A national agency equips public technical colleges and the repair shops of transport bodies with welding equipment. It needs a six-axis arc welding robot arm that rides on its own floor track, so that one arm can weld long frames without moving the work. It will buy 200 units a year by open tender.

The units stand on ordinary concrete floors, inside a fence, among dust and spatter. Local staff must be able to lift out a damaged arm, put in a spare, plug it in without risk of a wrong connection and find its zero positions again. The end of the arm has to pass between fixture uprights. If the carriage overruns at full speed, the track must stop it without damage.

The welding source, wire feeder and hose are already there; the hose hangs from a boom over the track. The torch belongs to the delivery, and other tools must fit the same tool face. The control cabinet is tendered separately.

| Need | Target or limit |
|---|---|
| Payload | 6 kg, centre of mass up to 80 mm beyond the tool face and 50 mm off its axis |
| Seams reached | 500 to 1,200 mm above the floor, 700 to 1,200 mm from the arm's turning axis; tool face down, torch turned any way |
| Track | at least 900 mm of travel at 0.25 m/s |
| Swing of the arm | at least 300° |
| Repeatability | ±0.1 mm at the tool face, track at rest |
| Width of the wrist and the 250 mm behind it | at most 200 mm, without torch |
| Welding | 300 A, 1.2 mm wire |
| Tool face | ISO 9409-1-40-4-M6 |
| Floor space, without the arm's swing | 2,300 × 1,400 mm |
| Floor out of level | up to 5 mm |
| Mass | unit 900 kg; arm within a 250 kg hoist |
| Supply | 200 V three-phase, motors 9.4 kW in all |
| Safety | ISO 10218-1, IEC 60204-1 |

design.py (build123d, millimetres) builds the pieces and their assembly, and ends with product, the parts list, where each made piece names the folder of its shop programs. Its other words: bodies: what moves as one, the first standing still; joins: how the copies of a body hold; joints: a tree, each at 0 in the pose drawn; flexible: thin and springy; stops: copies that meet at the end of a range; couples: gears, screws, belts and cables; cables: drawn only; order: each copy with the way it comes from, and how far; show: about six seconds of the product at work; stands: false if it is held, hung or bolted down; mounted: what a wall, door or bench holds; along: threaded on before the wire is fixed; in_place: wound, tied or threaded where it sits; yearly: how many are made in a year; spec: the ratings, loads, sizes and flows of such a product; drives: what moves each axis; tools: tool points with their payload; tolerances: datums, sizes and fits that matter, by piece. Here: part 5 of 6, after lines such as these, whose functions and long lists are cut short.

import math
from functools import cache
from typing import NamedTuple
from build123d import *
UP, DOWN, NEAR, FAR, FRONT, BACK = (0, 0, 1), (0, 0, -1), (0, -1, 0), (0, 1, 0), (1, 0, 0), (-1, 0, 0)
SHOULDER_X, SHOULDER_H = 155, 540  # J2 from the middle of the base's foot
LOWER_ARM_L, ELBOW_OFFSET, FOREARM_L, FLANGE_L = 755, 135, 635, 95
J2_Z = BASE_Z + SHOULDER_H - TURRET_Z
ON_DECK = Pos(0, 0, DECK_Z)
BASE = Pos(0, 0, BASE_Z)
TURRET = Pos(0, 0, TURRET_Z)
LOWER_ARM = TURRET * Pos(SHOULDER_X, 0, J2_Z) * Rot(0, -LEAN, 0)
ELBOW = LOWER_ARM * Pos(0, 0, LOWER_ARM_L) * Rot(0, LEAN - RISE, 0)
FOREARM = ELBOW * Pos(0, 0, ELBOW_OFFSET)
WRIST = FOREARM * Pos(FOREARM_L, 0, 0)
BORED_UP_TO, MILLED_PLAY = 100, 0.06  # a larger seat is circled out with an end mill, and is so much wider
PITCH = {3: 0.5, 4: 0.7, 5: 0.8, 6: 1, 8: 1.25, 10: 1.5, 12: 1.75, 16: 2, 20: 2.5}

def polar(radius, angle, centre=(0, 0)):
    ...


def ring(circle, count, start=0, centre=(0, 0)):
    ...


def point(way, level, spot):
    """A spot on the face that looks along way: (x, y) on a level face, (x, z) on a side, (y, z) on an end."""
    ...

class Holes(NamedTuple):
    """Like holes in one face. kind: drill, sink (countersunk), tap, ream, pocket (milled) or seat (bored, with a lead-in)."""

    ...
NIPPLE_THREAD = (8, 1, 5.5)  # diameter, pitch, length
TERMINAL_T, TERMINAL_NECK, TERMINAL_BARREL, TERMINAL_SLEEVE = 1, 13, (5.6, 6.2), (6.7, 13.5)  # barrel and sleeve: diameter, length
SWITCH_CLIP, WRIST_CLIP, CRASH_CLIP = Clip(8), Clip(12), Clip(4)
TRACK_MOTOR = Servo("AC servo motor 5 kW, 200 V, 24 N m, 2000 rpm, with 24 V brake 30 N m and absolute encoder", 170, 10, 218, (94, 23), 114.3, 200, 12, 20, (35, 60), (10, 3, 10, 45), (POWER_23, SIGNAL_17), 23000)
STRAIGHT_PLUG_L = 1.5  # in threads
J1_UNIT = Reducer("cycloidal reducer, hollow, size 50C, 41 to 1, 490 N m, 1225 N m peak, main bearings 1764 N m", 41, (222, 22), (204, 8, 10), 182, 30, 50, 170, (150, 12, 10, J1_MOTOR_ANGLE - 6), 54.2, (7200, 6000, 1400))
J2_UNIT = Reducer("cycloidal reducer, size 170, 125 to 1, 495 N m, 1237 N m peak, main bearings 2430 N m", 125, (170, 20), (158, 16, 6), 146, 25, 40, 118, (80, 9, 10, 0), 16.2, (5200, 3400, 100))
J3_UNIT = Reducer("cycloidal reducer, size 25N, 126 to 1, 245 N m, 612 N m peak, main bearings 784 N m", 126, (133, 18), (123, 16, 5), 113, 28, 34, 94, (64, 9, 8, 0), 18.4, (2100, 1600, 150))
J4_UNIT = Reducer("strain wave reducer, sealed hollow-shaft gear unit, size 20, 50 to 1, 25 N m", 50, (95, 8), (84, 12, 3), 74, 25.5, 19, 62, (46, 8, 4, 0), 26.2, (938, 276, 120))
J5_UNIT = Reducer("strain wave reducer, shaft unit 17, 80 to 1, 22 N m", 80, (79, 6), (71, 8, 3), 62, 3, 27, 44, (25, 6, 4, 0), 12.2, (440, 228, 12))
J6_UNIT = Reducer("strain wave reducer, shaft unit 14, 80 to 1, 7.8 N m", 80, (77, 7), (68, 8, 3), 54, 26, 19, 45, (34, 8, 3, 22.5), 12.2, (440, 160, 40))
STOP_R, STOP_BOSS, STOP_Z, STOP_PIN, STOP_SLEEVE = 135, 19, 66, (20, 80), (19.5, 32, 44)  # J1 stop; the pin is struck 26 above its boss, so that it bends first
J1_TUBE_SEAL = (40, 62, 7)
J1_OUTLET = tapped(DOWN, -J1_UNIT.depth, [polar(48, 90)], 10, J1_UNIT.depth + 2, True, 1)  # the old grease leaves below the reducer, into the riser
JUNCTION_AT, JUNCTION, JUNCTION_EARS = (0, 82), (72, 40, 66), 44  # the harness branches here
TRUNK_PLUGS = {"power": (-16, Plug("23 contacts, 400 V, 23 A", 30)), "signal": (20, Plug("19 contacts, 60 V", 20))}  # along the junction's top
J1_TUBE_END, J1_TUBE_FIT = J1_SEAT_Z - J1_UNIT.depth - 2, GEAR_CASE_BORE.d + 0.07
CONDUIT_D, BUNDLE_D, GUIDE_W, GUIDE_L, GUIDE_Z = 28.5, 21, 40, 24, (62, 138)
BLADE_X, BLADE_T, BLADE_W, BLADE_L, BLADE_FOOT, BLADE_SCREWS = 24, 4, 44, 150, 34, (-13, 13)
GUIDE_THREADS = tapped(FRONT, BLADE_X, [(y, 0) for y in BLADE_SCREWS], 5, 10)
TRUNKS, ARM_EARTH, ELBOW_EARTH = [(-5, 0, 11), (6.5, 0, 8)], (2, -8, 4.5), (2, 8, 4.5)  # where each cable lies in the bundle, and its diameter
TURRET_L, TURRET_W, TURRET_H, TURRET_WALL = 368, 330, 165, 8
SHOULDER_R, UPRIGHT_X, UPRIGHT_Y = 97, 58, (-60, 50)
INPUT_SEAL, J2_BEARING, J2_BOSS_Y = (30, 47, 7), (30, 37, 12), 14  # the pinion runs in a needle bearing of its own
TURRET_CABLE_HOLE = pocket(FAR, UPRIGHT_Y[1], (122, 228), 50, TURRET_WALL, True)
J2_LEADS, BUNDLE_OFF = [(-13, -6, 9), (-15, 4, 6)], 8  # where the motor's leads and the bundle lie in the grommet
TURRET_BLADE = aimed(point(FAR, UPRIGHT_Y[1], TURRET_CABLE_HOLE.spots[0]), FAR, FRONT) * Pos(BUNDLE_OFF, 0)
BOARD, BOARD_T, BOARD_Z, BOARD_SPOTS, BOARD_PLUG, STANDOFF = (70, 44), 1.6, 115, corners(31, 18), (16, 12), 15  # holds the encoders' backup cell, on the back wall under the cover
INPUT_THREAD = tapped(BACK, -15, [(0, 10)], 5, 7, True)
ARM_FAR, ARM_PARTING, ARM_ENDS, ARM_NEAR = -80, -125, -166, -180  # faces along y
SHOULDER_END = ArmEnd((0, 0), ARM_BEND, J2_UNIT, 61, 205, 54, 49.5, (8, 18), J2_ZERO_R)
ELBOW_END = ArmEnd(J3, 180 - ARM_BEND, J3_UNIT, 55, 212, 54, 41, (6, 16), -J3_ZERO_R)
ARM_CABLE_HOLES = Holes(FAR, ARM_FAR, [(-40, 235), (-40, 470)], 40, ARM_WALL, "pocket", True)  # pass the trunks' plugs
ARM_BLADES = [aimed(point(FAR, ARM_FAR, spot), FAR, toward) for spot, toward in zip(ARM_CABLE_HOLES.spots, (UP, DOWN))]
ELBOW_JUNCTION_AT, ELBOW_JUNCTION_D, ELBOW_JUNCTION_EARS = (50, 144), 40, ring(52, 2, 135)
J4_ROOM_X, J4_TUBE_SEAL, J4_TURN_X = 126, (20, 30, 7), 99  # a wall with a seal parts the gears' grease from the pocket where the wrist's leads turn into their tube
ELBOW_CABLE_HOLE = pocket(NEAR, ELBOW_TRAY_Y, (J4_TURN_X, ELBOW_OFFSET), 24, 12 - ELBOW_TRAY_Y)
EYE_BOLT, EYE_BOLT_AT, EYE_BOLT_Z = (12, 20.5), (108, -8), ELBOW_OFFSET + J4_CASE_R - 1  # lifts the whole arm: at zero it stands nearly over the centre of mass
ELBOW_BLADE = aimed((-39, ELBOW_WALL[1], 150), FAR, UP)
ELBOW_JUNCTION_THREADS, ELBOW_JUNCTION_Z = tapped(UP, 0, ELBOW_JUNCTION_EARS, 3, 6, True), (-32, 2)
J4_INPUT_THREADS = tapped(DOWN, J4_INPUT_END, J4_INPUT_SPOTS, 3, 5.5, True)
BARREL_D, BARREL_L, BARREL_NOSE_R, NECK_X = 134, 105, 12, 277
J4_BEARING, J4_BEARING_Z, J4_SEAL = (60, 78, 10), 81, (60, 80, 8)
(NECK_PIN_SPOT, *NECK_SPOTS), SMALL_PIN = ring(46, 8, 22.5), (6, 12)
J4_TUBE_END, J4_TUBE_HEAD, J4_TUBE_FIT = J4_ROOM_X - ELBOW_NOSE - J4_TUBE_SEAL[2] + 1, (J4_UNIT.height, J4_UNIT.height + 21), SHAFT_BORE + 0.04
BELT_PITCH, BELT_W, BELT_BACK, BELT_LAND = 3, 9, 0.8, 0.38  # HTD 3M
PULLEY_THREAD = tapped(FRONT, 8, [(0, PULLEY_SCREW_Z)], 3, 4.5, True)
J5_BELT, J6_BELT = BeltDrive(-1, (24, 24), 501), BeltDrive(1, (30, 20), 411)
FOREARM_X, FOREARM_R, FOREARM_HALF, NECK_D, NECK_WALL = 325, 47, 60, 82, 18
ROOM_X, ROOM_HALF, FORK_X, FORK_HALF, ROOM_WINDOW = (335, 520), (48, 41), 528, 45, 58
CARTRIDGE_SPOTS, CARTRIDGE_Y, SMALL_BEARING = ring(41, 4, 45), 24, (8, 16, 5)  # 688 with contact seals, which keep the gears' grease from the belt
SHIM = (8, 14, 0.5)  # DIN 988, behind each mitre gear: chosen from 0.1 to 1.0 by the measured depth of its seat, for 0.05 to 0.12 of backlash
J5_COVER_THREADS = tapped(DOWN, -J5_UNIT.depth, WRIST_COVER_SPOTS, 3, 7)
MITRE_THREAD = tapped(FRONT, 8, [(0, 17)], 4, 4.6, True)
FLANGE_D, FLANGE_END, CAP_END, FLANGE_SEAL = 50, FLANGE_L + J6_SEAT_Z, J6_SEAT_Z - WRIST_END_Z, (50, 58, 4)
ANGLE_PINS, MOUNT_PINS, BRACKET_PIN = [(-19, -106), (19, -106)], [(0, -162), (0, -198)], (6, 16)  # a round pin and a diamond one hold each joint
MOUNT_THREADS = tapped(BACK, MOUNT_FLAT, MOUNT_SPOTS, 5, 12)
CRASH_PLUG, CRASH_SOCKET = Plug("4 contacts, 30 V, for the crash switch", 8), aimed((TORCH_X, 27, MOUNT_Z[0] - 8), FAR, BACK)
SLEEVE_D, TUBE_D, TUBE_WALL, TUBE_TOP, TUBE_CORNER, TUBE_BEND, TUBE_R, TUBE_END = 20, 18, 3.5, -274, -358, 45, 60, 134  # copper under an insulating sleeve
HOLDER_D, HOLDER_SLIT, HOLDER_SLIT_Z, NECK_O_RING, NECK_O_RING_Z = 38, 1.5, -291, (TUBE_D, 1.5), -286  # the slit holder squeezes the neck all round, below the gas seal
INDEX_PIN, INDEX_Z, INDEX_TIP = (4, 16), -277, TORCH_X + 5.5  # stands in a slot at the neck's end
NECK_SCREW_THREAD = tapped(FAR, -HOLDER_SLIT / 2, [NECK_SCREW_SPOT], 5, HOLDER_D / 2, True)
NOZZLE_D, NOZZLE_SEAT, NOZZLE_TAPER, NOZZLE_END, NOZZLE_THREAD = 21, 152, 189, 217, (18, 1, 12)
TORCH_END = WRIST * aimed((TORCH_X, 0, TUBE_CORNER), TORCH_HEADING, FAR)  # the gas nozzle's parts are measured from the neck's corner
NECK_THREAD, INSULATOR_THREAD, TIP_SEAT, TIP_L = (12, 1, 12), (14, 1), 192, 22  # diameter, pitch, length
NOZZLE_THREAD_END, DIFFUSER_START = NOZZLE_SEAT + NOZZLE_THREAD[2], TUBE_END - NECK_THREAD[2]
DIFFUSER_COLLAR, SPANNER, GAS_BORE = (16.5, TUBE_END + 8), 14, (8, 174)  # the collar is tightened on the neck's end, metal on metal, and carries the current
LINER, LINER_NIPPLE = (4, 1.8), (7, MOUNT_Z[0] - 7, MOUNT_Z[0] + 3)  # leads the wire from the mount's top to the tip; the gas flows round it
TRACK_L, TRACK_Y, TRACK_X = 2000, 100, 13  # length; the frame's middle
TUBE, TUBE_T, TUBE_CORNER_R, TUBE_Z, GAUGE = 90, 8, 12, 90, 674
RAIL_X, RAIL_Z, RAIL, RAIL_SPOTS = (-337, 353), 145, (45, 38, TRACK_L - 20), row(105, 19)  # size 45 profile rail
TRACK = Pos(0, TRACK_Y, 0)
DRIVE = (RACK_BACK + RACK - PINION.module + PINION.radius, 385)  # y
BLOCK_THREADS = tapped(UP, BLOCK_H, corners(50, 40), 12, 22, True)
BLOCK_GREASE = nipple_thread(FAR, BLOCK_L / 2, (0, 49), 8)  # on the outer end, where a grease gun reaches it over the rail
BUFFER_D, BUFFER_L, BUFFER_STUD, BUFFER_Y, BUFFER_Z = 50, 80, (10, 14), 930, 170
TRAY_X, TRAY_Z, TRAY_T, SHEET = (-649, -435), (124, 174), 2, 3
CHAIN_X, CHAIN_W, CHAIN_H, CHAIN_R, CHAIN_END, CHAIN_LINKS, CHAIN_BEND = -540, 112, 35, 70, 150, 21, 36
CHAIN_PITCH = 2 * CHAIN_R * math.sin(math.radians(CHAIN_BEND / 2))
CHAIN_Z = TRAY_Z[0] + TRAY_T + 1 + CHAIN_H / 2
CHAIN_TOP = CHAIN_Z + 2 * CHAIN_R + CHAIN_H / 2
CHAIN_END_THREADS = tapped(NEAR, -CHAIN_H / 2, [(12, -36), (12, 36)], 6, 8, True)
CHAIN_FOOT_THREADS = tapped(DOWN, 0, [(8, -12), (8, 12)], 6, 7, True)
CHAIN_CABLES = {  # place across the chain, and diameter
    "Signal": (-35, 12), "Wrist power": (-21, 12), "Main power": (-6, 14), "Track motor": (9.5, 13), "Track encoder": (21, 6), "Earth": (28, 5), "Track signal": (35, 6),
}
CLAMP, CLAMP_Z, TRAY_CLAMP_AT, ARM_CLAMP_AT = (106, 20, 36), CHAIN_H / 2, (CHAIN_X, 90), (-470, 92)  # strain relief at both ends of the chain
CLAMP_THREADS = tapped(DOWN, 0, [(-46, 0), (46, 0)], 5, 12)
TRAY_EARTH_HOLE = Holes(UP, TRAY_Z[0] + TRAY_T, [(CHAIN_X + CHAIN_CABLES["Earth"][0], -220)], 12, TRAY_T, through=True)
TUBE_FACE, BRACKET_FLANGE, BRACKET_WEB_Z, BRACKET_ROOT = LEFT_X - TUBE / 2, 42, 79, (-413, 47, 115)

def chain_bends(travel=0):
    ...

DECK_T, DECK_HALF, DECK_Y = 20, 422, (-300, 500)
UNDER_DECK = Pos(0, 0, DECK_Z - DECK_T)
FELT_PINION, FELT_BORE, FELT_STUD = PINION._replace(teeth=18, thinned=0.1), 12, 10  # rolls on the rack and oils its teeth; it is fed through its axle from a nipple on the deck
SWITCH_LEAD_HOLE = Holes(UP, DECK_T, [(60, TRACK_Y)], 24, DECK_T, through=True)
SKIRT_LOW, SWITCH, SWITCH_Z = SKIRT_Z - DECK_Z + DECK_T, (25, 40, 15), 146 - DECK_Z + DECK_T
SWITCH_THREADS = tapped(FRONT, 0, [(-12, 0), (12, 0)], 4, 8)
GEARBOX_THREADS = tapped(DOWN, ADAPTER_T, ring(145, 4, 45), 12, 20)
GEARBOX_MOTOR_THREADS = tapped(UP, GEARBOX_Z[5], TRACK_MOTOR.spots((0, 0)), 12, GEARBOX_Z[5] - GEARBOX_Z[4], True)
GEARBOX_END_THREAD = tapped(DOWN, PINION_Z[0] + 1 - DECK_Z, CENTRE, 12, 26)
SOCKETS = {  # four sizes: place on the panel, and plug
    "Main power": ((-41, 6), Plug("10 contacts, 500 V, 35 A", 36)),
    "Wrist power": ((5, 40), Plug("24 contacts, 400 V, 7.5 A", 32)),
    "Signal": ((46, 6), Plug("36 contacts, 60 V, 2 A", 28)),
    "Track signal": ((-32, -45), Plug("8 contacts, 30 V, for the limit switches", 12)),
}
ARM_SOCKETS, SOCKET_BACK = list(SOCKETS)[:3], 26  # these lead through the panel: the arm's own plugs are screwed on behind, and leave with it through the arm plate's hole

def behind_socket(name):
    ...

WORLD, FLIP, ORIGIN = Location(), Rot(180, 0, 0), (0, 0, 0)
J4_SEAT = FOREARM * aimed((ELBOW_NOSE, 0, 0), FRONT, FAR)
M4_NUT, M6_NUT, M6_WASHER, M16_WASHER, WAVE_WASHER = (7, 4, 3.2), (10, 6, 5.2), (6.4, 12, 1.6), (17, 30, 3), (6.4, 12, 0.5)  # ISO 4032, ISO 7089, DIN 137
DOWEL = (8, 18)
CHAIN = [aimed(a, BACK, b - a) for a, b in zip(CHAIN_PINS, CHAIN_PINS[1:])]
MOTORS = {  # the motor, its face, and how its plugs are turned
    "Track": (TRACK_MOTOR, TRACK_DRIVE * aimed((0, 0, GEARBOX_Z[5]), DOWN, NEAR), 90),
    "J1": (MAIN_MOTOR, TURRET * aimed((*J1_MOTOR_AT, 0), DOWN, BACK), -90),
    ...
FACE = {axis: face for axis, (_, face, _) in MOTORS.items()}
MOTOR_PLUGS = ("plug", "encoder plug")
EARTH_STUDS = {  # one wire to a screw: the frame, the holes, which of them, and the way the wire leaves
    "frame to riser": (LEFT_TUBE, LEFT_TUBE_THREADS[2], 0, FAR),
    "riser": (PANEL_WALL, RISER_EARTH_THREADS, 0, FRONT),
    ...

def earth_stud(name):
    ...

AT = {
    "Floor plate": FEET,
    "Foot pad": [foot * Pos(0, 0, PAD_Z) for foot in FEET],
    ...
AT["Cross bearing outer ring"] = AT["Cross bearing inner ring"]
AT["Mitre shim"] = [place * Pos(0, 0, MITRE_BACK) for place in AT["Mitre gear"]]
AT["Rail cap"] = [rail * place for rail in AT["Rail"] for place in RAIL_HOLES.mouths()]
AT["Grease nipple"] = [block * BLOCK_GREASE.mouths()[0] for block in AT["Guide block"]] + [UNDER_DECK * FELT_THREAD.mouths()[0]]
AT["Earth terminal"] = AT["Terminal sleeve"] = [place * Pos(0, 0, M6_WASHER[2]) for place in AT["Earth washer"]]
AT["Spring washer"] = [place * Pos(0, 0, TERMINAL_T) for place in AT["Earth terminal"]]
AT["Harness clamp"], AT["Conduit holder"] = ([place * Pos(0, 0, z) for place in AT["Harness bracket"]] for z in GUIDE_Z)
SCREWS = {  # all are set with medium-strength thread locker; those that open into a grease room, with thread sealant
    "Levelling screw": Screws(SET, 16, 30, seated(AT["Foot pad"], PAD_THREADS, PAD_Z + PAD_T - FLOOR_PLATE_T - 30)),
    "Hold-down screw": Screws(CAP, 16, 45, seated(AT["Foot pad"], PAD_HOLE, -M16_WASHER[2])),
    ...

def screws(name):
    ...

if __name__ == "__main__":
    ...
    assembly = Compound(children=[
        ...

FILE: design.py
        *screws("Riser screw"),  # Riser screw
        *screws("Arm plate screw"),  # Arm plate screw
        *screws("Panel screw"),  # Panel screw
        *screws("Socket screw"),  # Socket screw
        *screws("Standoff screw"),  # Standoff screw
        *screws("Board screw"),  # Board screw
        *screws("Base screw"),  # Base screw
        *screws("J1 case screw"),  # J1 case screw
        *screws("J1 output screw"),  # J1 output screw
        *screws("J1 motor screw"),  # J1 motor screw
        *screws("J1 set screw"),  # J1 set screw
        *screws("Junction screw"),  # Junction screw
        *screws("Turret screw"),  # Turret screw
        *screws("Turret cover screw"),  # Turret cover screw
        *screws("J2 case screw"),  # J2 case screw
        *screws("J2 output screw"),  # J2 output screw
        *screws("J2 motor screw"),  # J2 motor screw
        *screws("J2 set screw"),  # J2 set screw
        *screws("Arm cover screw"),  # Arm cover screw
        *screws("J3 case screw"),  # J3 case screw
        *screws("J3 output screw"),  # J3 output screw
        *screws("J3 motor screw"),  # J3 motor screw
        *screws("J3 set screw"),  # J3 set screw
        *screws("Elbow junction screw"),  # Elbow junction screw
        *screws("Elbow cover screw"),  # Elbow cover screw
        *screws("J4 case screw"),  # J4 case screw
        *screws("J4 wheel screw"),  # J4 wheel screw
        *screws("J4 motor screw"),  # J4 motor screw
        *screws("J4 set screw"),  # J4 set screw
        *screws("J4 output screw"),  # J4 output screw
        *screws("Barrel screw"),  # Barrel screw
        *screws("Gauge hole plug"),  # Gauge hole plug
        *screws("Neck screw"),  # Neck screw
        *screws("Fork lid screw"),  # Fork lid screw
        *screws("J5 motor screw"),  # J5 motor screw
        *screws("J6 motor screw"),  # J6 motor screw
        *screws("Motor plate screw"),  # Motor plate screw
        *screws("Pulley set screw"),  # Pulley set screw
        *screws("Belt cover screw"),  # Belt cover screw
        *screws("J5 case screw"),  # J5 case screw
        *screws("J5 output screw"),  # J5 output screw
        *screws("Cartridge screw"),  # Cartridge screw
        *screws("Retainer screw"),  # Retainer screw
        *screws("Mitre set screw"),  # Mitre set screw
        *screws("Wrist cap screw"),  # Wrist cap screw
        *screws("J6 output screw"),  # J6 output screw
        *screws("Torch hub screw"),  # Torch hub screw
        *screws("Torch angle screw"),  # Torch angle screw
        *screws("Crash mount screw"),  # Crash mount screw
        *screws("Neck clamp screw"),  # Neck clamp screw
        *screws("Liner set screw"),  # Liner set screw
    ])


# ---------------------------------------------------------------- the product
ARM_GREY, LIGHT_GREY, FRAME_GREY = "#6b6b6b paint", "#a3a3a3 paint", "#7f7872 paint"
STEEL, ALLOY, CAST_ALLOY, IRON, GEAR_STEEL = "mild steel S235", "aluminium 6061-T6", "aluminium A356", "ductile iron", "case-hardening steel 16MnCr5"  # the foundry delivers A356 in T6
DRAG_CHAIN = "closed drag chain 35 x 112, bend radius 70, 21 links, with end fittings"
LUBRICATOR = "felt lubricating pinion module 2, 18 teeth, left-handed, on its hollow axle M8x1"
RING_TERMINAL, EARTH_WIRE = "crimp ring terminal M6, yellow, 4-6 mm2", "#9acd32 plastic"
LINKS = [f"chain link {k}" for k in range(1, CHAIN_LINKS)]
PANEL_SOCKETS, PANEL_PLUGS = ([f"{name} {part}" for name in SOCKETS] for part in ("socket", "plug"))
ARM_PLUGS = [f"{name} arm plug" for name in ARM_SOCKETS]


def made(material, finish, *names, **more):
    return {name: {"folder": name.lower().replace(" ", "_"), "material": material, "finish": finish, **more} for name in names}


def bought(what, material, finish, grams, *threads):
    listed = [thread for entry in threads for thread in (entry.threads() if isinstance(entry, Holes) else [entry])]
    return {"bought": what, "material": material, "finish": finish, "grams": grams, **({"threads": listed} if listed else {})}


def thread(male, d, pitch, start, end, place=WORLD):
    return {"male": male, "d": d, "pitch": pitch, "from": list((place * Pos(0, 0, start)).position), "to": list((place * Pos(0, 0, end)).position)}


def plug_piece(plug, form="angled"):
    if not plug.thread:
        return bought(f"flat latching plug, keyed, {plug.rating}", "PA6", "black plastic", 2)
    return bought(f"{form} circular plug M{plug.thread}, keyed, shielded, {plug.rating}", "zinc", "black plastic", round(plug.thread**3 / 120), thread(False, plug.thread, plug.pitch, 0, plug.thread / 2))


def socket_threads(plug, place):
    return [thread(True, plug.thread, plug.pitch, 0, plug.thread / 2, place)] if plug.thread else []


def socket_piece(name):
    plug = SOCKETS[name][1]
    behind = socket_threads(plug, behind_socket(name)) if name in ARM_SOCKETS else []
    return bought(f"circular flange {'feed-through' if behind else 'socket'} M{plug.thread}, keyed, {plug.rating}", "zinc", "nickel", round(plug.thread**2 / 8),
                  *socket_threads(plug, Pos(0, 0, SHEET + 3)), *behind)


def p_clip(size):
    return {**bought(f"nylon P-clip {size.bore} mm, 10 wide, M4, black", "PA6", "black plastic", round(0.35 + size.bore / 20, 2)), "flexible": True}


def motor_pieces(axis):
    motor = MOTORS[axis][0]
    paint = "#a8a8a8 paint" if axis == "Track" else "black paint"
    power, signal = (socket_threads(plug, place) for plug, place in zip(motor.plugs, motor.sockets))
    return {f"{axis} stator": bought(motor.name, "steel", paint, round(0.56 * motor.grams)), f"{axis} rotor": bought(motor.name, "steel", "steel", round(0.24 * motor.grams)),
            f"{axis} brake": bought(motor.name, "steel", paint, round(0.16 * motor.grams), *power), f"{axis} encoder": bought(motor.name, "aluminium", paint, round(0.04 * motor.grams), *signal),
            **{f"{axis} {name}": plug_piece(plug) for name, plug in zip(MOTOR_PLUGS, motor.plugs)}}


def diamond_pin(sizes):
    return bought("diamond locating dowel pin {} x {}, shank n6, hardened and ground".format(*sizes), "steel", "ground steel", round(sizes[0] ** 2 * sizes[1] / 190, 1))


def reducer_pieces(axis, unit, input_name, case_threads=(), output_threads=(), input_threads=()):
    return {f"{axis} reducer case": bought(unit.name, "steel", "blackened steel", unit.grams[0], *case_threads),
            f"{axis} reducer output": bought(unit.name, "steel", "steel", unit.grams[1], unit.output_threads, *output_threads), f"{axis} {input_name}": bought(unit.name, "steel", "steel", unit.grams[2], *input_threads)}


def bearing_pieces(name, what, grams):
    return {f"{name} inner ring": bought(what, "bearing steel", "steel", 0.4 * grams), f"{name} outer ring": bought(what, "bearing steel", "steel", 0.6 * grams)}


def lip_seal(sizes, grams):
    return bought("rotary shaft seal {} x {} x {}, type A, nbr".format(*sizes), "rubber NBR", "black rubber", grams)


def pulley(teeth):
    return bought(f"timing pulley HTD 3M, {teeth} teeth, 9 mm belt, bore 8, short hub", "aluminium 6061", "aluminium", 0.6 * teeth, PULLEY_THREAD)


def belt(drive):
    return {**bought(f"timing belt round-tooth 3 mm, 9 wide, endless, {drive.length} long, {drive.length // BELT_PITCH} teeth", "rubber", "black rubber", drive.length / 50), "flexible": True}


def copies(*names):
    """Every copy of the pieces named; a name with its number stands for itself."""
    counts = {**{name: len(places) for name, places in AT.items()}, **{name: len(group.places) for name, group in SCREWS.items()}}
    return [copy for name in names for copy in ([name] if name.split("-")[-1].isdigit() else [f"{name}-{k + 1}" for k in range(counts.get(name, 1))])]


def motor_body(axis):
    return [f"{axis} {part}" for part in ("stator", "brake", "encoder", *MOTOR_PLUGS, "motor screw")]


def earth_points(*studs):
    return [f"{name}-{list(EARTH_STUDS).index(stud) + 1}" for stud in studs for name in ("Earth washer", "Earth terminal", "Terminal sleeve", "Spring washer", "Earth screw")]


def guide_parts(k):
    """A harness bracket, its clamp and holder, their four screws, and its own two."""
    return [f"{name}-{k}" for name in ("Harness bracket", "Harness clamp", "Conduit holder")] + copies("Conduit holder screw")[4 * k - 4:4 * k] + copies("Harness bracket screw")[2 * k - 2:2 * k]


def pin_pair(k):
    return [f"Dowel-{k}", f"Diamond pin-{k}"]


def joined(kind, *pairs):
    return [[*copies(a, b), kind] for a, b in pairs]


def along(frame, way=UP):
    return [round(v, 6) for v in (frame * Pos(way)).position - frame.position]


def hinge(name, on, moves, frame, way=UP, **more):
    return {"name": name, "type": "hinge", "on": on, "moves": moves, "at": list(frame.position), "axis": along(frame, way), **more}


def couple(follows, drive, follower, driver, **more):
    return {"follows": follows, "drive": drive, "between": copies(follower, driver), **more}


def servo_drive(joint, axis, rated, peak, speed, **more):
    return {"joint": joint, "by": copies(f"{axis} stator", f"{axis} rotor"), "rated": rated, "peak": peak, "speed": speed, "brake": True, **more}


def put(*names, way=UP, frame=WORLD, travel=150):
    return [{"put": [copy for name in names for copy in ([name] if name[0] == "@" else copies(name))], "from": along(frame, way), "travel": travel}]


def one_by_one(*names, **how):
    return [step for name in names for step in put(name, **how)]


def inserted(*names, travel=20):
    """Plugs and pins go in along their own axes."""
    return [step for copy in copies(*names) for name, k in [copy.rsplit("-", 1)] for step in put(copy, frame=AT[name][int(k) - 1], travel=travel)]


def driven(*names):
    """Screws go in along their own axes, all those of one direction together."""
    steps = []
    for name in names:
        group, ways = SCREWS[name.rsplit("-", 1)[0] if name not in SCREWS else name], {}
        for copy in copies(name):
            ways.setdefault(tuple(along(group.places[int(copy.split("-")[-1]) - 1])), []).append(copy)
        steps += [{"put": some, "from": list(way), "travel": group.length + 5} for way, some in ways.items()]
    return steps


def group(name, *parts, **how):
    """Built aside, then put in as one."""
    return [{"group": name, "steps": [step for part in parts for step in part]}] + put(f"@{name}", **how)


def motor_unit(axis):
    return put(*(f"{axis} {part}" for part in ("stator", "rotor", "brake", "encoder")))


def plugged(axis):
    return [step for name, plug in zip(MOTOR_PLUGS, MOTORS[axis][0].plugs) for step in inserted(f"{axis} {name}", travel=plug.thread or 8)]


def geared_motor(axis, gear):
    face = FACE[axis]
    return group(f"{axis} motor", motor_unit(axis), put(gear, frame=face, travel=45), driven(f"{axis} set screw"), way=DOWN, frame=face, travel=90) + driven(f"{axis} motor screw")


def wrist_motor(axis, plate_name):
    face = FACE[axis]
    return group(f"{axis} motor", motor_unit(axis), put(plate_name, frame=face, travel=30), driven(f"{axis} motor screw"), plugged(axis), frame=face, travel=120)


def earthed(*studs, travel=20):
    steps = []
    for stud in studs:
        washer, terminal, sleeve, spring, screw = earth_points(stud)
        steps += [step for parts in ([washer], [terminal, sleeve], [spring], [screw]) for step in put(*parts, frame=earth_stud(stud), travel=travel)]
    return steps


def guided(k):
    bracket, clamp, holder, *fasteners = guide_parts(k)
    return group(f"harness guide {k}", put(bracket), put(clamp, holder, way=BACK, frame=AT["Harness bracket"][k - 1]), driven(*fasteners[:4]), way=FAR, travel=300) + driven(*fasteners[4:])

def beside_hole(holes, out=0, down=0):
    """A point so far outside a hole's wall, and so far below its mouth."""
    (a, b), = holes.spots
    return list(point(holes.way, holes.level, (a + holes.d / 2 + out, b)) - Vector(holes.way) * down)


def held(*seats, meshing=(), faces=()):
    """Seats are H7 round a spigot and JS6 round a rolling bearing; those milled with more play are JS9. A seat that sets a mesh or a bearing has a position (seat, zone) from the first seat."""
    features = [{"at": list(holes.mouths(holes.depth / 2)[0].position), "d": holes.d, "size": "H7" if holes.d == round(holes.d) else "JS9" if holes.d > BORED_UP_TO else "JS6", "ra": 1.6,
                 **({"position": zone} if zone else {})} for holes, zone in [*((holes, 0) for holes in seats), *meshing]]
    datums = {"datums": [beside_hole(seats[0], out=2), beside_hole(seats[0], down=seats[0].depth / 4)]} if meshing else {}
    return {"general": "ISO 2768-mK", **datums, "features": [*features, *faces]}


def faced(spot, thickness):
    """A plate whose two faces are milled flat and parallel."""
    return {"general": "ISO 2768-mK", "datums": [[*spot, 0]], "features": [{"at": [*spot, thickness], "place": 0.05}]}


def fit(d, z, size, zone=0):
    """A turned or ground diameter, and the zone in which its axis lies."""
    return {"at": [0, 0, z], "d": d, "size": size, "ra": 0.8, **({"position": zone} if zone else {})}


def step_face(d, z, within):
    return {"at": [-d / 2, 0, z], "place": within}


def run_true(face, register, *features):
    """A round piece, measured from the face (diameter, z) on which it seats and from its register (diameter, z, size)."""
    return {"general": "ISO 2768-mK", "datums": [[-d / 2, 0, z] for d, z, *_ in (face, register)], "features": [fit(*register), *features]}


def mark(body, frame, at, heading, across=None):
    """A place on a cable's way; the cables of a bundle lie beside it."""
    return body, frame * Plane(at, x_dir=across, z_dir=heading).location if across else frame * Plane(at, z_dir=heading).location


def into_plug(body, name, plug, out=-1):
    return [mark(body, AT[name][0], plug.outlet, (out, 0, 0))]


def at_motor(body, axis, which):
    return into_plug(body, f"{axis} {MOTOR_PLUGS[which]}", MOTORS[axis][0].plugs[which])


def at_panel(name, out=-1):
    return into_plug("carriage", f"{name} plug", SOCKETS[name][1], out)


def over_deck(*spots):
    return [mark("carriage", WORLD, (x, y, CABLE_Z), FRONT) for x, y in spots]


def beside(way, a, b=0):
    return [(body, place * Pos(a, b)) for body, place in way]


def cable(d, way, finish="black rubber"):
    return {"d": d, "finish": finish, "through": [[body, [round(v, 2) for v in place.position], along(place)] for body, place in way]}


def branch(angle, y, out=1):
    """A gland on the elbow junction's side."""
    return [mark("elbow", ELBOW, point(FAR, y, polar(ELBOW_JUNCTION_D / 2, angle, ELBOW_JUNCTION_AT)), point(FAR, 0, polar(out, angle)))]


def chain_way(which):
    """From the clamp in the tray through every link to the clamp under the chain arm."""
    across, half, turn = CHAIN_CABLES[which][0], CLAMP[1] / 2, CHAIN_END - 3
    x, y = CHAIN_X + across, ARM_CLAMP_AT[1] + across
    links = [mark(body, place, (CHAIN_PITCH / 2, CABLE_LIFT, -across), BACK) for body, place in zip(["carriage"] + LINKS, CHAIN)]
    return ([mark("frame", AT["Cable clamp"][0], (across, side * half, CLAMP_Z), FAR) for side in (-1, 1)] + links[::-1]
            + [mark("carriage", WORLD, (x, turn, CABLE_Z), NEAR), mark("carriage", WORLD, (x + turn - y, y, CABLE_Z), FRONT), mark("carriage", WORLD, (ARM_CLAMP_AT[0] + half, y, CABLE_Z), FRONT)])


def into_terminal(body, stud):
    lug = (TERMINAL_NECK + TERMINAL_BARREL[1], 0, M6_WASHER[2] + TERMINAL_BARREL[0] / 2)
    return [mark(body, earth_stud(stud) * Pos(straight, 0), lug, BACK) for straight in (10, 0)]


def from_terminal(body, stud):
    return [(body, place * FLIP) for _, place in into_terminal(body, stud)[::-1]]


def in_chain(name, way, finish="black rubber", before=()):
    return cable(CHAIN_CABLES[name][1], [*before, *chain_way(name), *way], finish)


def under_cables(name):
    """Dips below the track motor's cables, which turn off across its way."""
    return [mark("carriage", WORLD, (-420, ARM_CLAMP_AT[1] + CHAIN_CABLES[name][0], CABLE_Z - 18), FRONT)]


def up_into_tray():
    (x, y), = TRAY_EARTH_HOLE.spots
    return from_terminal("frame", "frame to riser") + [mark("frame", TRACK, *bend) for bend in (
        ((TUBE_FACE - 45, y, TUBE_Z), BACK), ((x + 30, y, TUBE_Z), BACK), ((x, y, TRAY_Z[0] - 3), UP), ((x, y, TRAY_Z[0] + TRAY_T + 2), UP), ((x, y + 30, TRAY_Z[0] + 30), FAR))]


def riser_loop(radius, a, b):
    """A spare turn inside the riser: it takes up the twist of J1, and lets the panel be drawn out to unplug the arm."""
    turn = [mark("carriage", ON_DECK, (*polar(radius, angle), z), (*polar(1, angle - 90), -0.2)) for angle, z in ((60, 150), (-10, 120), (-90, 85))]
    return turn + [mark("carriage", ON_DECK, (25 - radius, a - 20, 35), (0.2, 1, 0.2)), mark("carriage", ON_DECK, (-b, a, 190), UP)] + beside(J1_WAY, a, b)


def track_motor_way(name, which, x, rise, top):
    """Over the deck at x, and up beside the motor at rise."""
    y, motor_y = ARM_CLAMP_AT[1] + CHAIN_CABLES[name][0], DRIVE[1] - TRACK_MOTOR.side / 2 - TRACK_MOTOR.plugs[0].outlet[2] + 12 * which
    bend = x - ARM_CLAMP_AT[0] - 25
    return (over_deck((x - bend, y)) + [mark("carriage", WORLD, (x, along, CABLE_Z), FAR) for along in (y + bend, motor_y - 55)] + over_deck((x + 55, motor_y), (rise - 50, motor_y))
            + [mark("carriage", WORLD, (rise, motor_y, z), UP) for z in (CABLE_Z + 65, top)] + at_motor("carriage", "Track", which))


def arm_cable(name, radius, a, b):
    """From its plug behind the panel to the turret junction."""
    plug = mark("carriage", AT[f"{name} arm plug"][0], (0, 0, STRAIGHT_PLUG_L * SOCKETS[name][1].thread), UP)
    gland = mark("turret", TURRET, (0, JUNCTION_AT[1] - JUNCTION[1] / 2, 52), FAR, DOWN)
    return cable(CHAIN_CABLES[name][1], [plug] + riser_loop(radius, a, b) + beside([gland], a, b))


def switch_way(which):
    side, x = 2 * which - 1, DECK_HALF - 10
    y, (hole, _) = TRACK_Y + 2 * side, SWITCH_LEAD_HOLE.spots[0]
    return [mark("carriage", AT["Limit switch"][which], (-10, -side * SWITCH[1] / 2, 0), (0, -side, 0)), mark("carriage", UNDER_DECK, (x, y + side * 80, SWITCH_Z), (0, -side, 0)),
            mark("carriage", UNDER_DECK, (x, y, -28), UP), mark("carriage", UNDER_DECK, (x - 22, y, -SWITCH_CLIP.z), BACK), mark("carriage", UNDER_DECK, (hole + 85, y, -SWITCH_CLIP.z), BACK),
            mark("carriage", UNDER_DECK, (hole + 16, y, -18), BACK), mark("carriage", UNDER_DECK, (hole, y, -2), UP), mark("carriage", ON_DECK, (hole, y, 10), UP),
            mark("carriage", ON_DECK, (40, y - 50, 70), (-0.7, -0.7, 0.4)), mark("carriage", ON_DECK, (-40, y - 60, 95), BACK),
            mark("carriage", AT["Track signal socket"][0], (-2.5 * side, 0, -SOCKET_BACK), UP)]


def trunk_way(which, *bends):
    """From its plug on the turret junction, up the upright and through the lower arm to the elbow junction. Bends are (place, heading)."""
    name, (_, plug) = list(TRUNK_PLUGS.items())[which]
    y = (-32, -19)[which]
    return ([mark("turret", AT[f"Trunk {name} plug"][0], (0, 0, STRAIGHT_PLUG_L * plug.thread), UP)] + [mark("turret", TURRET, *bend) for bend in bends]
            + beside(TO_LOWER_ARM + TO_ELBOW, *TRUNKS[which][:2]) + [mark("elbow", ELBOW, (-7, y, 145), (1, 0, -0.15))] + branch(185, y, -1))


def from_gear_case(stud):
    y = (TURRET.inverse() * earth_stud(stud)).position.Y
    return from_terminal("turret", stud) + [mark("turret", TURRET, (50, y, 25), UP), mark("turret", TURRET, (105, y - 8, 75), (1, 0, 1))]


def through_guide(body, frame, blade, heading):
    """The conduit's stretch on a bracket, from its end in the clamp to the holder's mouth, or back."""
    return [mark(body, frame, (blade * Pos(0, 0, z)).position, heading, FRONT) for z in (GUIDE_Z[0], BLADE_L)[::heading[1]]]


CABLE_Z = CHAIN_TOP - CLAMP_Z
CABLE_LIFT = CHAIN_Z + 2 * CHAIN_R - CABLE_Z
J1_WAY = [mark("carriage", BASE, (0, 0, -5), UP, FAR), mark("turret", TURRET, (0, 0, J1_TUBE_END + 40), UP, FAR), mark("turret", TURRET, ORIGIN, UP, FAR)]
J1_MOTOR_WAY = [mark("turret", TURRET, (-JUNCTION[0] / 2, JUNCTION_AT[1], 45), BACK, UP), mark("turret", TURRET, (-95, 15, 105), (0, -1, 0.6), UP)]
UPRIGHT_WAY = [mark("turret", TURRET, (122, -8, 180), UP, FRONT), *[mark("turret", TURRET, point(FAR, y, TURRET_CABLE_HOLE.spots[0]), FAR, FRONT) for y in (UPRIGHT_Y[1] - TURRET_WALL - 2, UPRIGHT_Y[1] + 6)]]
J2_WAY = [mark("turret", TURRET, (JUNCTION[0] / 2, JUNCTION_AT[1], 48), FRONT, FAR), mark("turret", TURRET, (66, 52, 50), NEAR, FRONT), mark("turret", TURRET, (74, 2, 90), (0.5, -0.6, 0.8), (0.6, 0.5, 0))]
LOW_HOLE, HIGH_HOLE = ARM_CABLE_HOLES.spots
J2_CONDUIT = (through_guide("turret", TURRET, TURRET_BLADE, FAR) + [mark("turret", TURRET, (SHOULDER_X - 50, 335, J2_Z), (-0.2, 0, 1), (1, 0, 0.2))]
              + through_guide("lower arm", LOWER_ARM, ARM_BLADES[0], NEAR))
J3_CONDUIT = (through_guide("lower arm", LOWER_ARM, ARM_BLADES[1], FAR) + [mark("lower arm", LOWER_ARM, (-20, 280, LOWER_ARM_L - 50), UP, FRONT)]
              + through_guide("elbow", ELBOW, ELBOW_BLADE, NEAR))
TO_LOWER_ARM = beside(UPRIGHT_WAY, BUNDLE_OFF) + J2_CONDUIT + [mark("lower arm", LOWER_ARM, point(FAR, ARM_FAR - 10, LOW_HOLE), NEAR, FRONT)]
TO_ELBOW = [mark("lower arm", LOWER_ARM, (LOW_HOLE[0], ARM_FAR - 60, LOW_HOLE[1] + 50), UP, FRONT), mark("lower arm", LOWER_ARM, (HIGH_HOLE[0], ARM_FAR - 60, HIGH_HOLE[1] - 50), UP, FRONT),
            mark("lower arm", LOWER_ARM, point(FAR, ARM_FAR - 10, HIGH_HOLE), FAR, FRONT), *J3_CONDUIT,
            mark("elbow", ELBOW, (ELBOW_BLADE * Pos(0, 0, GUIDE_Z[0] - GUIDE_L / 2)).position, NEAR, FRONT)]
# The wrist's five leads, in a greased PTFE wrap that is not drawn, twist over half a metre: from the elbow's grommet through J4 and under both motors to the clip on the fork lid
WRIST_LEADS = dict(zip((("J5", 0), ("J6", 1), ("J6", 0), "earth", ("J5", 1)), ring(WRIST_CLIP.bore - 4, 5)))
WRIST_WAY = [mark("elbow", ELBOW, (62, -46, ELBOW_JUNCTION_AT[1]), NEAR, UP), mark("elbow", ELBOW, (80.5, -65, 139.5), (4, 0, -1), (1, 0, 4)),
             *[mark("elbow", ELBOW, point(FAR, y, ELBOW_CABLE_HOLE.spots[0]), FAR, UP) for y in (-46, -21)], mark("elbow", J4_SEAT, (0, 0, J4_TUBE_END), UP, FAR),
             *[mark("forearm", FOREARM, at, FRONT, UP) for at in ((NECK_X + NECK_WALL, 0, 0), (338, -16, 12), (396, 0, -31), (444, 24, -31), (495, 0, -31))],
             *[mark("forearm", FOREARM, (FORK_X - WRIST_CLIP.z, 0, z), UP, BACK) for z in (-5, 5)]]


def j2_lead(which, *bend):
    a, b, d = J2_LEADS[which]
    return cable(d, beside(J2_WAY, 0, b) + beside(UPRIGHT_WAY, a, b) + [mark("turret", TURRET, *bend)] + at_motor("turret", "J2", which))


def performed(*moves):
    steps, last, rest = [], [0] * len(MOTORS), chain_bends()
    for seconds, pose in moves:
        count = max(round(abs(pose[0] - last[0]) / 25), 1)
        times = [seconds * math.acos(1 - 2 * k / count) / math.pi for k in range(count + 1)]
        for k in range(1, count + 1):
            now = [a + (b - a) * k / count for a, b in zip(last, pose)]
            links = {link: bend - drawn for link, bend, drawn in zip(LINKS, chain_bends(now[0]), rest)}
            steps.append({"move": {**dict(zip(("track", "J1", "J2", "J3", "J4", "J5", "J6"), now)), **links}, "seconds": round(times[k] - times[k - 1], 2), "steady": count > 1})
        last = pose
    return steps


product = {
    "name": "Six-axis arc welding robot on a floor track",
    "yearly": 200,
    "pieces": {
        **made(STEEL, FRAME_GREY, "Floor plate", "Foot pad", "Gusset", "Left tube", "Right tube", "Cross tube", "End plate", "Joint plate", "Left seat", "Right seat", "Rack shoulder", "Limit flag"),
        **made(STEEL, LIGHT_GREY, "Buffer seat", "Buffer rib", "Tray bracket", "Tray", "Carriage plate", "Left skirt", "Right skirt", "Bellows tab", "Chain post", "Post foot", "Chain arm", "Riser foot", "Wide wall",
               "Narrow wall", "Panel wall", "Riser rib", "Riser lug", "Connector panel", "Arm plate"),
        **made(STEEL, "zinc steel", "Datum bar", "Striker", "Adapter plate", "Tension strip", "Motor plate", "Pulley spacer", "Pinion cap"),
        **made(STEEL, ARM_GREY, "Harness bracket"),
        **made("steel C45", "zinc steel", "J2 clamp ring", "J3 clamp ring", "J5 clamp ring"),
        **made(IRON, "#000090 paint", "Base"),
        **made(IRON, ARM_GREY, "Gear case", "Turret"),
        **made(CAST_ALLOY, ARM_GREY, "Turret cover", "Lower arm", "Elbow", "Forearm", "Belt cover"),
        **made(CAST_ALLOY, LIGHT_GREY, "Wrist"),
        **made("aluminium 5052-H32", ARM_GREY, "Shoulder cover", "Upper cover", "Elbow cover", "Fork lid"),
        **made(ALLOY, "aluminium", "Seal carrier", "Barrel", "Cartridge", "Retainer", "Wrist cap", "Torch hub"),
        **made(ALLOY, "#3c3c3c anodised aluminium", "Torch angle", "Torch spacer"),
        **made(GEAR_STEEL, "steel", "Track pinion", "J1 pinion", "J2 pinion", "J4 pinion", "J4 wheel"),
        **made("steel C45", "steel", "J1 cable tube", "J4 cable tube", "Hollow shaft", "Cross shaft", "Bearing sleeve"),
        **made("acetal (POM)", "white plastic", "Cable bush"),
        **made("stainless steel 303", "stainless steel", "Tool flange"),
        **made("copper", "nickel", "Torch neck", threads=[thread(False, *NECK_THREAD[:2], DIFFUSER_START - 3, TUBE_END, WRIST.inverse() * TORCH_END)]),
        **made("brass C360", "brass", "Diffuser", threads=[thread(True, *NECK_THREAD[:2], DIFFUSER_START, TUBE_END - 2), thread(True, *INSULATOR_THREAD, DIFFUSER_COLLAR[1] + 2, NOZZLE_SEAT - 1)]),
        **made("brass C360", "chrome", "Gas nozzle", threads=[thread(False, *NOZZLE_THREAD[:2], NOZZLE_SEAT, NOZZLE_THREAD_END + 1)]),
        **made("FR4", "green", "Battery board"),
        "Rail": bought("profile rail 45, 1980 long", "bearing steel", "ground steel", 20600),
        "Guide block": bought("flanged ball carriage for profile rail 45, 77.6 kN, with end seals and steel scrapers", "bearing steel", "ground steel", 2800, BLOCK_THREADS, BLOCK_GREASE),
        "Rack": bought("helical rack module 2, 24 x 24, 1980 long, right-handed 19.53 degrees, hardened and ground", "steel C45", "ground steel", 8000),
        "Buffer": bought(f"cellular polyurethane end buffer {BUFFER_D} x {BUFFER_L} with stud M10, 120 J at 6 kN", "polyurethane foam", "black rubber", 130, thread(True, BUFFER_STUD[0], PITCH[BUFFER_STUD[0]], 0, -BUFFER_STUD[1])),
        "Rail cap": bought("brass closing cap for the holes of profile rail 45", "brass", "brass", 12),
        "Grease nipple": bought("grease nipple M8x1, DIN 71412 A, straight", "steel", "zinc steel", 4, thread(True, *NIPPLE_THREAD[:2], 0, -NIPPLE_THREAD[2])),
        "Felt pinion": bought(LUBRICATOR, "felt", "#d8d4c8 plastic", 9),
        "Felt pinion axle": bought(LUBRICATOR, "steel", "zinc steel", 80, thread(True, *NIPPLE_THREAD[:2], 0, FELT_STUD)),
        "Tray nut": {"bought": "ISO4032 M6"},
        "Jack nut": {"bought": "ISO4032 M6"},
        "Hold-down washer": {"bought": "ISO7089 M16"},
        "Earth washer": {"bought": "ISO7089 M6"},  # lies on a spot that is masked from the paint
        "Spring washer": {"bought": "DIN137 M6"},
        "Earth nut": {"bought": "ISO4032 M6"},
        "Earth terminal": bought(RING_TERMINAL, "copper, tinned", "tin", 1.9),
        "Terminal sleeve": bought(RING_TERMINAL, "pvc", "yellow plastic", 0.2),
        "Cable clamp": bought("split cable clamp block for seven cables, strain relief for the drag chain", "PA6", "black plastic", 75, CLAMP_THREADS),
        "P-clip": p_clip(SWITCH_CLIP),
        "Wrist lead clip": p_clip(WRIST_CLIP),
        "Crash lead clip": p_clip(CRASH_CLIP),
        "Clip nut": {"bought": "ISO4032 M4"},
        "Harness clamp": bought("split end holder for corrugated conduit 23, with rubber strain relief insert and brass threads", "PA6", "black plastic", 30, GUIDE_THREADS),
        "Conduit holder": bought("split holder for corrugated conduit 23, with brass threads", "PA6", "black plastic", 24, GUIDE_THREADS),
        "Chain link": bought(DRAG_CHAIN, "PA6-GF30", "#5c5c5c plastic", 60),
        "Chain head": bought(DRAG_CHAIN, "PA6-GF30", "#5c5c5c plastic", 80, CHAIN_END_THREADS),
        "Chain foot": bought(DRAG_CHAIN, "steel", "blackened steel", 50, CHAIN_FOOT_THREADS),
        "Limit switch": bought("inductive limit switch 24 V, PNP, normally closed, 4 mm range", "PBT", "#9a9a9a plastic", 40, SWITCH_THREADS),
        "Post cap": bought("square tube plug 100 x 100", "LDPE", "black plastic", 40),
        **{f"Gearbox {part}": bought("planetary gearbox 160, two stages, 20 to 1, 800 N m", "steel", finish, grams, *threads) for part, finish, grams, *threads in (
            ("case", "#383838 paint", 13500, GEARBOX_THREADS), ("bell", "aluminium", 4000, GEARBOX_MOTOR_THREADS), ("output", "steel", 3000, GEARBOX_END_THREAD), ("input", "steel", 1500))},
        **{f"{name} socket": socket_piece(name) for name in SOCKETS},
        **{f"{name} plug": plug_piece(plug) for name, (_, plug) in SOCKETS.items()},
        **{f"{name} arm plug": plug_piece(SOCKETS[name][1], "straight") for name in ARM_SOCKETS},
        "Crash switch plug": plug_piece(CRASH_PLUG),
        **{f"Trunk {name} plug": plug_piece(plug, "straight") for name, (_, plug) in TRUNK_PLUGS.items()},
        "Board standoff": bought("hexagon standoff M3 x 15, tapped through", "brass", "nickel", 2.4, thread(False, 3, PITCH[3], 0, STANDOFF)),
        "Dowel": {"bought": "ISO2338 {}x{}".format(*DOWEL)},
        "Bracket dowel": {"bought": "ISO2338 {}x{}".format(*BRACKET_PIN)},
        "Index pin": {"bought": "ISO2338 {}x{}".format(*INDEX_PIN)},
        **{name: diamond_pin(sizes) for name, sizes in (("Diamond pin", DOWEL), ("J2 pin", SHOULDER_END.pin), ("J3 pin", ELBOW_END.pin), ("Neck pin", SMALL_PIN), ("Tool pin", SMALL_PIN),
                                                        ("J5 pin", SMALL_PIN), ("Bracket pin", BRACKET_PIN))},
        "Stop pin": {"bought": "ISO2338 {}x{}".format(*STOP_PIN)},
        "Stop sleeve": bought("polyurethane spring sleeve 20 x {1} x {2}".format(*STOP_SLEEVE), "rubber", "black rubber", 13),
        "Turret junction": bought("moulded harness junction, flanged, 8 outlets and two keyed sockets", "PA6", "black plastic", 300,
                                  *[thread for x, plug in TRUNK_PLUGS.values() for thread in socket_threads(plug, Pos(x, 0, JUNCTION[2]))]),
        "Elbow junction": bought("moulded harness junction, flanged, 13 outlets", "PA6", "black plastic", 70, ELBOW_JUNCTION_THREADS),
        "Grease plug": bought("screw plug DIN908 M10x1", "steel", "zinc steel", 7, thread(True, 10, 1, 0, -8)),
        **{name: bought("taper screw plug DIN906 M10x1, steel, hexagon socket 5", "steel", "blackened steel", 4, thread(True, 10, 1, 0, -8)) for name in ("Elbow plug", "Wrist plug")},
        "Access plug": bought("push-in blind plug for an 18 hole", "rubber", "#6b6b6b plastic", 0.9),
        "Eye bolt": bought("lifting eye bolt DIN 580 M12, 340 kg", "steel", "zinc steel", 180, thread(True, EYE_BOLT[0], PITCH[EYE_BOLT[0]], 0, -EYE_BOLT[1])),
        "Turret grommet": bought("slit rubber grommet that grips six cables, for a 50 hole in an 8 wall", "rubber", "black rubber", 27),
        "Arm grommet": bought("slit rubber grommet that grips four cables, for a 40 hole in a 7 wall", "rubber", "black rubber", 17),
        "Upper grommet": bought("slit rubber grommet that grips three cables, for a 40 hole in a 7 wall", "rubber", "black rubber", 17),
        "Elbow grommet": bought("slit rubber grommet that grips a bundle of 12, plain, 16 long, for a 26 hole", "rubber", "black rubber", 9),
        "Deck grommet": bought("rubber grommet 24 x 10 for a 20 plate", "rubber", "black rubber", 12),
        "Tray grommet": bought("rubber grommet for a 12 mm hole, 12 x 8, 2 mm panel", "rubber", "black rubber", 1),
        **{name: entry for axis in MOTORS for name, entry in motor_pieces(axis).items()},
        **reducer_pieces("J1", J1_UNIT, "centre gear", case_threads=[J1_OUTLET]),
        **reducer_pieces("J2", J2_UNIT, "centre gear", output_threads=[J2_UNIT.outlet]),
        **reducer_pieces("J3", J3_UNIT, "input gear", output_threads=[J3_UNIT.outlet], input_threads=[INPUT_THREAD]),
        **reducer_pieces("J4", J4_UNIT, "reducer input", input_threads=[J4_INPUT_THREADS]),
        **reducer_pieces("J5", J5_UNIT, "reducer input", case_threads=[J5_COVER_THREADS]),
        **reducer_pieces("J6", J6_UNIT, "reducer input"),
        **bearing_pieces("J4 bearing", "thin section bearing 60 x 78 x 10, radial, 11.4 kN", 105),
        **bearing_pieces("J5 bearing", "thin section bearing 50 x 65 x 7, radial, 6.1 kN", 52),
        "J2 needle bearing": bought("drawn cup needle bearing HK3012, {} x {} x {}".format(*J2_BEARING), "bearing steel", "steel", 23),
        **bearing_pieces("Cross bearing", "deep groove ball bearing 688-2RS C3, {} x {} x {}".format(*SMALL_BEARING), 4),
        "J1 tube seal": lip_seal(J1_TUBE_SEAL, 22),
        "Input seal": lip_seal(INPUT_SEAL, 13),
        "J4 seal": lip_seal(J4_SEAL, 30),
        "J4 tube seal": lip_seal(J4_TUBE_SEAL, 5),
        "Flange seal": bought("single-lip sealing ring G {} x {} x {}, nbr".format(*FLANGE_SEAL), "rubber NBR", "black rubber", 5),
        **{f"{axis} O-ring": {"bought": "ORING {}x{}".format(*unit.o_ring)} for axis, unit in (("J2", J2_UNIT), ("J3", J3_UNIT), ("J4", J4_UNIT))},
        "Neck O-ring": {"bought": "ORING {}x{}".format(*NECK_O_RING)},
        "J4 circlip": {**bought("shaft circlip DIN 471 60 x 2, groove 57 x 2.15", "spring steel", "blackened steel", 13), "flexible": True},
        "J5 pulley": pulley(J5_BELT.teeth[0]),
        "J6 motor pulley": pulley(J6_BELT.teeth[0]),
        "J6 shaft pulley": pulley(J6_BELT.teeth[1]),
        "J5 belt": belt(J5_BELT),
        "J6 belt": belt(J6_BELT),
        "Mitre gear": bought("mitre gear module 1, 20 teeth, bore 8, hardened", "steel C45", "blackened steel", 18, MITRE_THREAD),
        "Mitre shim": bought("shim ring {} x {} x {}, steel, DIN 988".format(*SHIM), "steel", "steel", 0.4),
        **{f"Crash mount {part}": bought("torch crash mount with clamping neck holder, insulated, two break contacts 24 V", material, finish, grams, *threads) for part, material, finish, grams, *threads in (
            ("head", "aluminium", "aluminium", 290, MOUNT_THREADS, *socket_threads(CRASH_PLUG, CRASH_SOCKET)), ("boot", "aluminium", "#3c3c3c plastic", 330),
            ("holder", "aluminium", "aluminium", 80, NECK_SCREW_THREAD))},
        "Neck sleeve": bought("silicone shrink sleeve, 1 wall, 250 C, cut to length", "silicone rubber", "#bdbdbd plastic", 13),
        "Wire liner": {**bought("spiral wire liner {1} x {0} with nipple, for 1.2 wire, cut to length".format(*LINER), "spring steel", "steel", 25), "flexible": True},
        "Contact tip": bought("contact tip M6 x 28 for 1.2 wire", "copper", "copper", 9, thread(True, 6, PITCH[6], 0, -6)),
        "Insulator": bought("nozzle insulator for a 350 A torch, glass-fibre silicone resin G7 for 300 C, with moulded-in brass threads M14x1 and M18x1", "glass-fibre laminate G7", "#c8c800 plastic", 14,
                            thread(True, *NOZZLE_THREAD[:2], NOZZLE_SEAT, NOZZLE_THREAD_END), thread(False, *INSULATOR_THREAD, DIFFUSER_COLLAR[1], NOZZLE_SEAT)),
        **{name: {"bought": f"{standard} M{size}x{length}"} for name, (standard, size, length, _) in SCREWS.items()},
        **{name: {"bought": "{} M{}x{}".format(*SCREWS[name][:3]), "finish": "#a000a0 paint"} for name in ("Riser screw", "Arm plate screw", "Tray bracket screw")},
    },
    "bodies": {
        "frame": copies("Floor plate"),
        "carriage": copies("Guide block", "Grease nipple", "Felt pinion axle",
                           "Carriage plate", "Block screw", "Datum bar", "Datum bar screw", "Striker", "Striker screw", "Left skirt", "Right skirt", "Skirt screw", "Limit switch", "Switch screw", "Bellows tab",
                           "Tab screw", "P-clip", "P-clip screw-1", "P-clip screw-2", "Deck grommet", "Cable clamp-2", "Clamp screw-3", "Clamp screw-4", "Earth nut-2",
                           *earth_points("riser", "riser to panel", "panel", "riser to turret"),
                           "Chain post", "Post foot", "Post cap", "Post screw", "Chain arm", "Chain head", "Chain head screw", "Adapter plate", "Adapter screw", "Tension strip", "Strip screw", "Jack screw", "Jack nut", "Gearbox case",
                           "Gearbox bell", "Gearbox screw", *motor_body("Track"), "Riser foot", "Wide wall", "Narrow wall", "Panel wall", "Riser rib", "Riser lug", "Riser screw", "Connector panel", "Panel screw", *PANEL_SOCKETS,
                           "Socket screw", *PANEL_PLUGS, *ARM_PLUGS, "Arm plate", "Arm plate screw", "Base", *pin_pair(1), *pin_pair(3), *pin_pair(4), "Base screw",
                           "Stop pin", "Stop sleeve", "J1 reducer case", "J1 case screw", "J1 tube seal", "Grease plug-3"),
        **{link: [copy] for link, copy in zip(LINKS, copies("Chain link"))},
        "track pinion": copies("Gearbox output", "Track pinion", "Track pinion set screw", "Pinion cap", "Pinion cap screw"),
        "track rotor": copies("Track rotor", "Gearbox input"),
        "felt pinion": copies("Felt pinion"),

        "turret": copies("J1 reducer output", "Gear case", "J1 output screw", "J1 cable tube", *motor_body("J1"), "Turret junction", "Junction screw", "Trunk power plug", "Trunk signal plug", *pin_pair(2), "Turret",
                         "Turret screw", "Turret cover", "Turret cover screw", "Grease plug-1", "Grease plug-2", "Access plug", "Turret grommet", "J2 reducer case", "J2 O-ring", "J2 case screw", "Input seal-1",
                         "J2 needle bearing", *motor_body("J2"), "Board standoff", "Standoff screw", "Battery board", "Board screw", *guide_parts(1),
                         *earth_points("turret", "turret to lower arm", "turret to elbow")),
        "J1 input": copies("J1 centre gear"),
        "J1 rotor": copies("J1 rotor", "J1 pinion", "J1 set screw"),
        "lower arm": copies("J2 reducer output", "Lower arm", "J2 output screw", "Shoulder cover", "Upper cover", "Arm cover screw", "Arm grommet", "Upper grommet", "J3 reducer output", "J3 output screw",
                            "J2 clamp ring", "J3 clamp ring", "J2 pin", "J3 pin", "Grease plug-4", "Grease plug-5", *earth_points("lower arm"), *guide_parts(2), *guide_parts(3)),
        "J2 input": copies("J2 centre gear"),
        "J2 rotor": copies("J2 rotor", "J2 pinion", "J2 set screw"),
        "elbow": copies("Elbow", "Elbow cover", "Elbow cover screw", "Elbow junction", "Elbow junction screw", "J3 reducer case", "J3 O-ring", "J3 case screw", "Elbow plug", "Eye bolt", "Seal carrier", "Input seal-2", *motor_body("J3"),
                        "J4 reducer case", "J4 O-ring", "J4 tube seal", "Cable bush", "Elbow grommet", "J4 case screw", *motor_body("J4"), "Barrel", "Barrel screw", "Gauge hole plug", "J4 bearing outer ring", "J4 seal",
                        *earth_points("elbow"), *guide_parts(4)),
        "J3 rotor": copies("J3 rotor", "J3 input gear", "J3 set screw"),
        "forearm": copies("J4 reducer output", "Hollow shaft", "J4 output screw", "J4 cable tube", "J4 bearing inner ring", "J4 circlip", "Forearm", "Neck pin", "Neck screw", "Fork lid", "Fork lid screw", "Motor plate", "Motor plate screw",
                          *motor_body("J5"), *motor_body("J6"), "J5 belt", "J6 belt", "Belt cover", "Belt cover screw", "J5 reducer case", "J5 case screw", "J5 bearing outer ring", "Retainer", "Retainer screw",
                          "Wrist lead clip", "P-clip screw-3", "Clip nut", *earth_points("forearm")),
        "J4 input": copies("J4 reducer input", "J4 wheel", "J4 wheel screw"),
        "J4 rotor": copies("J4 rotor", "J4 pinion", "J4 set screw"),
        "wrist": copies("J5 reducer output", "Wrist", "Wrist plug", "J5 pin", "J5 clamp ring", "J5 output screw", "Cartridge", "Cartridge screw", "J5 bearing inner ring", "Cross bearing outer ring", "J6 reducer case", "Wrist cap", "Wrist cap screw", "Flange seal"),
        "J5 input": copies("J5 reducer input", "J5 pulley-2", "Pulley set screw-3"),
        "J5 rotor": copies("J5 rotor", "J5 pulley-1", "Pulley set screw-1"),
        "torch": copies("J6 reducer output", "Tool flange", "J6 output screw", "Tool pin", "Torch hub", "Torch hub screw", "Torch angle", "Torch angle screw", "Torch spacer", "Crash mount head", "Crash mount boot",
                        "Crash mount holder", "Crash mount screw", "Bracket dowel", "Bracket pin", "Index pin", "Neck O-ring", "Torch neck", "Neck sleeve", "Neck clamp screw", "Wire liner", "Liner set screw",
                        "Insulator", "Diffuser", "Contact tip", "Gas nozzle", "Crash switch plug", "Crash lead clip", "P-clip screw-4"),
        "J6 input": copies("J6 reducer input", "Mitre gear-2", "Mitre shim-2", "Mitre set screw-2"),
        "cross shaft": copies("Cross shaft", "Cross bearing inner ring", "Bearing sleeve", "Mitre gear-1", "Mitre shim-1", "Mitre set screw-1", "Pulley spacer", "J6 shaft pulley", "Pulley set screw-4"),
        "J6 rotor": copies("J6 rotor", "J6 motor pulley", "Pulley set screw-2"),
    },
    "joins": [
        # MAG fillet welds. The track's seats and both ends of the riser are milled after welding.
        *joined("weld", *[(cross, tube) for cross in copies("Cross tube") for tube in ("Left tube", "Right tube")], *zip(copies("End plate", "Joint plate"), ("Left tube", "Right tube") * 2),
                *zip(copies("Foot pad"), ("Right tube", "Left tube") * 3), *[(gusset, f"Foot pad-{k // 2 + 1}") for k, gusset in enumerate(copies("Gusset"))],
                *zip(copies("Gusset"), ("Right tube", "Right tube", "Left tube", "Left tube") * 3), ("Left seat", "Left tube"), ("Right seat", "Right tube"),
                ("Buffer seat-1", "Cross tube-1"), ("Buffer seat-2", "Cross tube-3"), *[(rib, f"Buffer seat-{k // 2 + 1}") for k, rib in enumerate(copies("Buffer rib"))]),
        *joined("weld", *[(piece, "Riser foot") for piece in copies("Wide wall", "Narrow wall", "Panel wall", "Riser rib")], *[(a, b) for a in copies("Wide wall") for b in ("Narrow wall", "Panel wall")],
                *zip(copies("Riser rib"), ("Narrow wall", "Wide wall-2", "Panel wall", "Wide wall-1")),
                *[(lug, ("Narrow wall", "Wide wall-2", "Panel wall", "Wide wall-1")[k // 2]) for k, lug in enumerate(copies("Riser lug"))], ("Post foot", "Chain post"), ("Chain arm", "Chain post")),
        # The neck's sleeve is shrunk on, and the post's cap grips by ribs that are not drawn
        *joined("press", ("Post cap", "Chain post"), *[(piece, "Turret") for piece in copies("Access plug")], ("Tool pin", "Torch hub"), ("Stop pin", "Base"),
                *zip(copies("Dowel", "Diamond pin"), [piece for wall in copies("Wide wall") for piece in ("Arm plate", "Gear case", "Carriage plate", wall)]), ("J2 pin", "Lower arm"), ("J3 pin", "Lower arm"),
                ("Neck pin", "Hollow shaft"), ("J5 pin", "Wrist"), *zip(copies("Bracket dowel", "Bracket pin"), ("Torch hub", "Torch spacer", "Torch spacer") * 2), ("Index pin", "Crash mount holder"),
                ("J2 needle bearing", "Turret"), ("J4 tube seal", "Elbow"), ("Elbow grommet", "Elbow"),
                ("Stop sleeve", "Stop pin"), ("J1 cable tube", "Gear case"), ("J1 tube seal", "J1 reducer case"), ("Input seal-1", "Turret"), ("Seal carrier", "Elbow"), ("Input seal-2", "Seal carrier"), ("J4 cable tube", "Hollow shaft"), ("J4 seal", "Barrel"),
                ("J4 bearing inner ring", "Hollow shaft"), ("J5 bearing inner ring", "Cartridge"), ("Flange seal", "Wrist cap"), ("Neck sleeve", "Torch neck"),
                *[(bearing, "Cross shaft") for bearing in copies("Cross bearing inner ring")], *[(cap, f"Rail-{k // len(RAIL_SPOTS) + 1}") for k, cap in enumerate(copies("Rail cap"))]),
        *joined("snap", ("Turret grommet", "Turret"), ("Arm grommet", "Lower arm"), ("Upper grommet", "Lower arm"), ("Deck grommet", "Carriage plate"), ("Tray grommet", "Tray"), ("J4 circlip", "Hollow shaft"),
                *[(f"{axis} {name}", f"{axis} {part}") for axis in ("J5", "J6") for name, part in zip(MOTOR_PLUGS, ("brake", "encoder"))]),
        *joined("clamp", ("Torch neck", "Crash mount holder")),
    ],
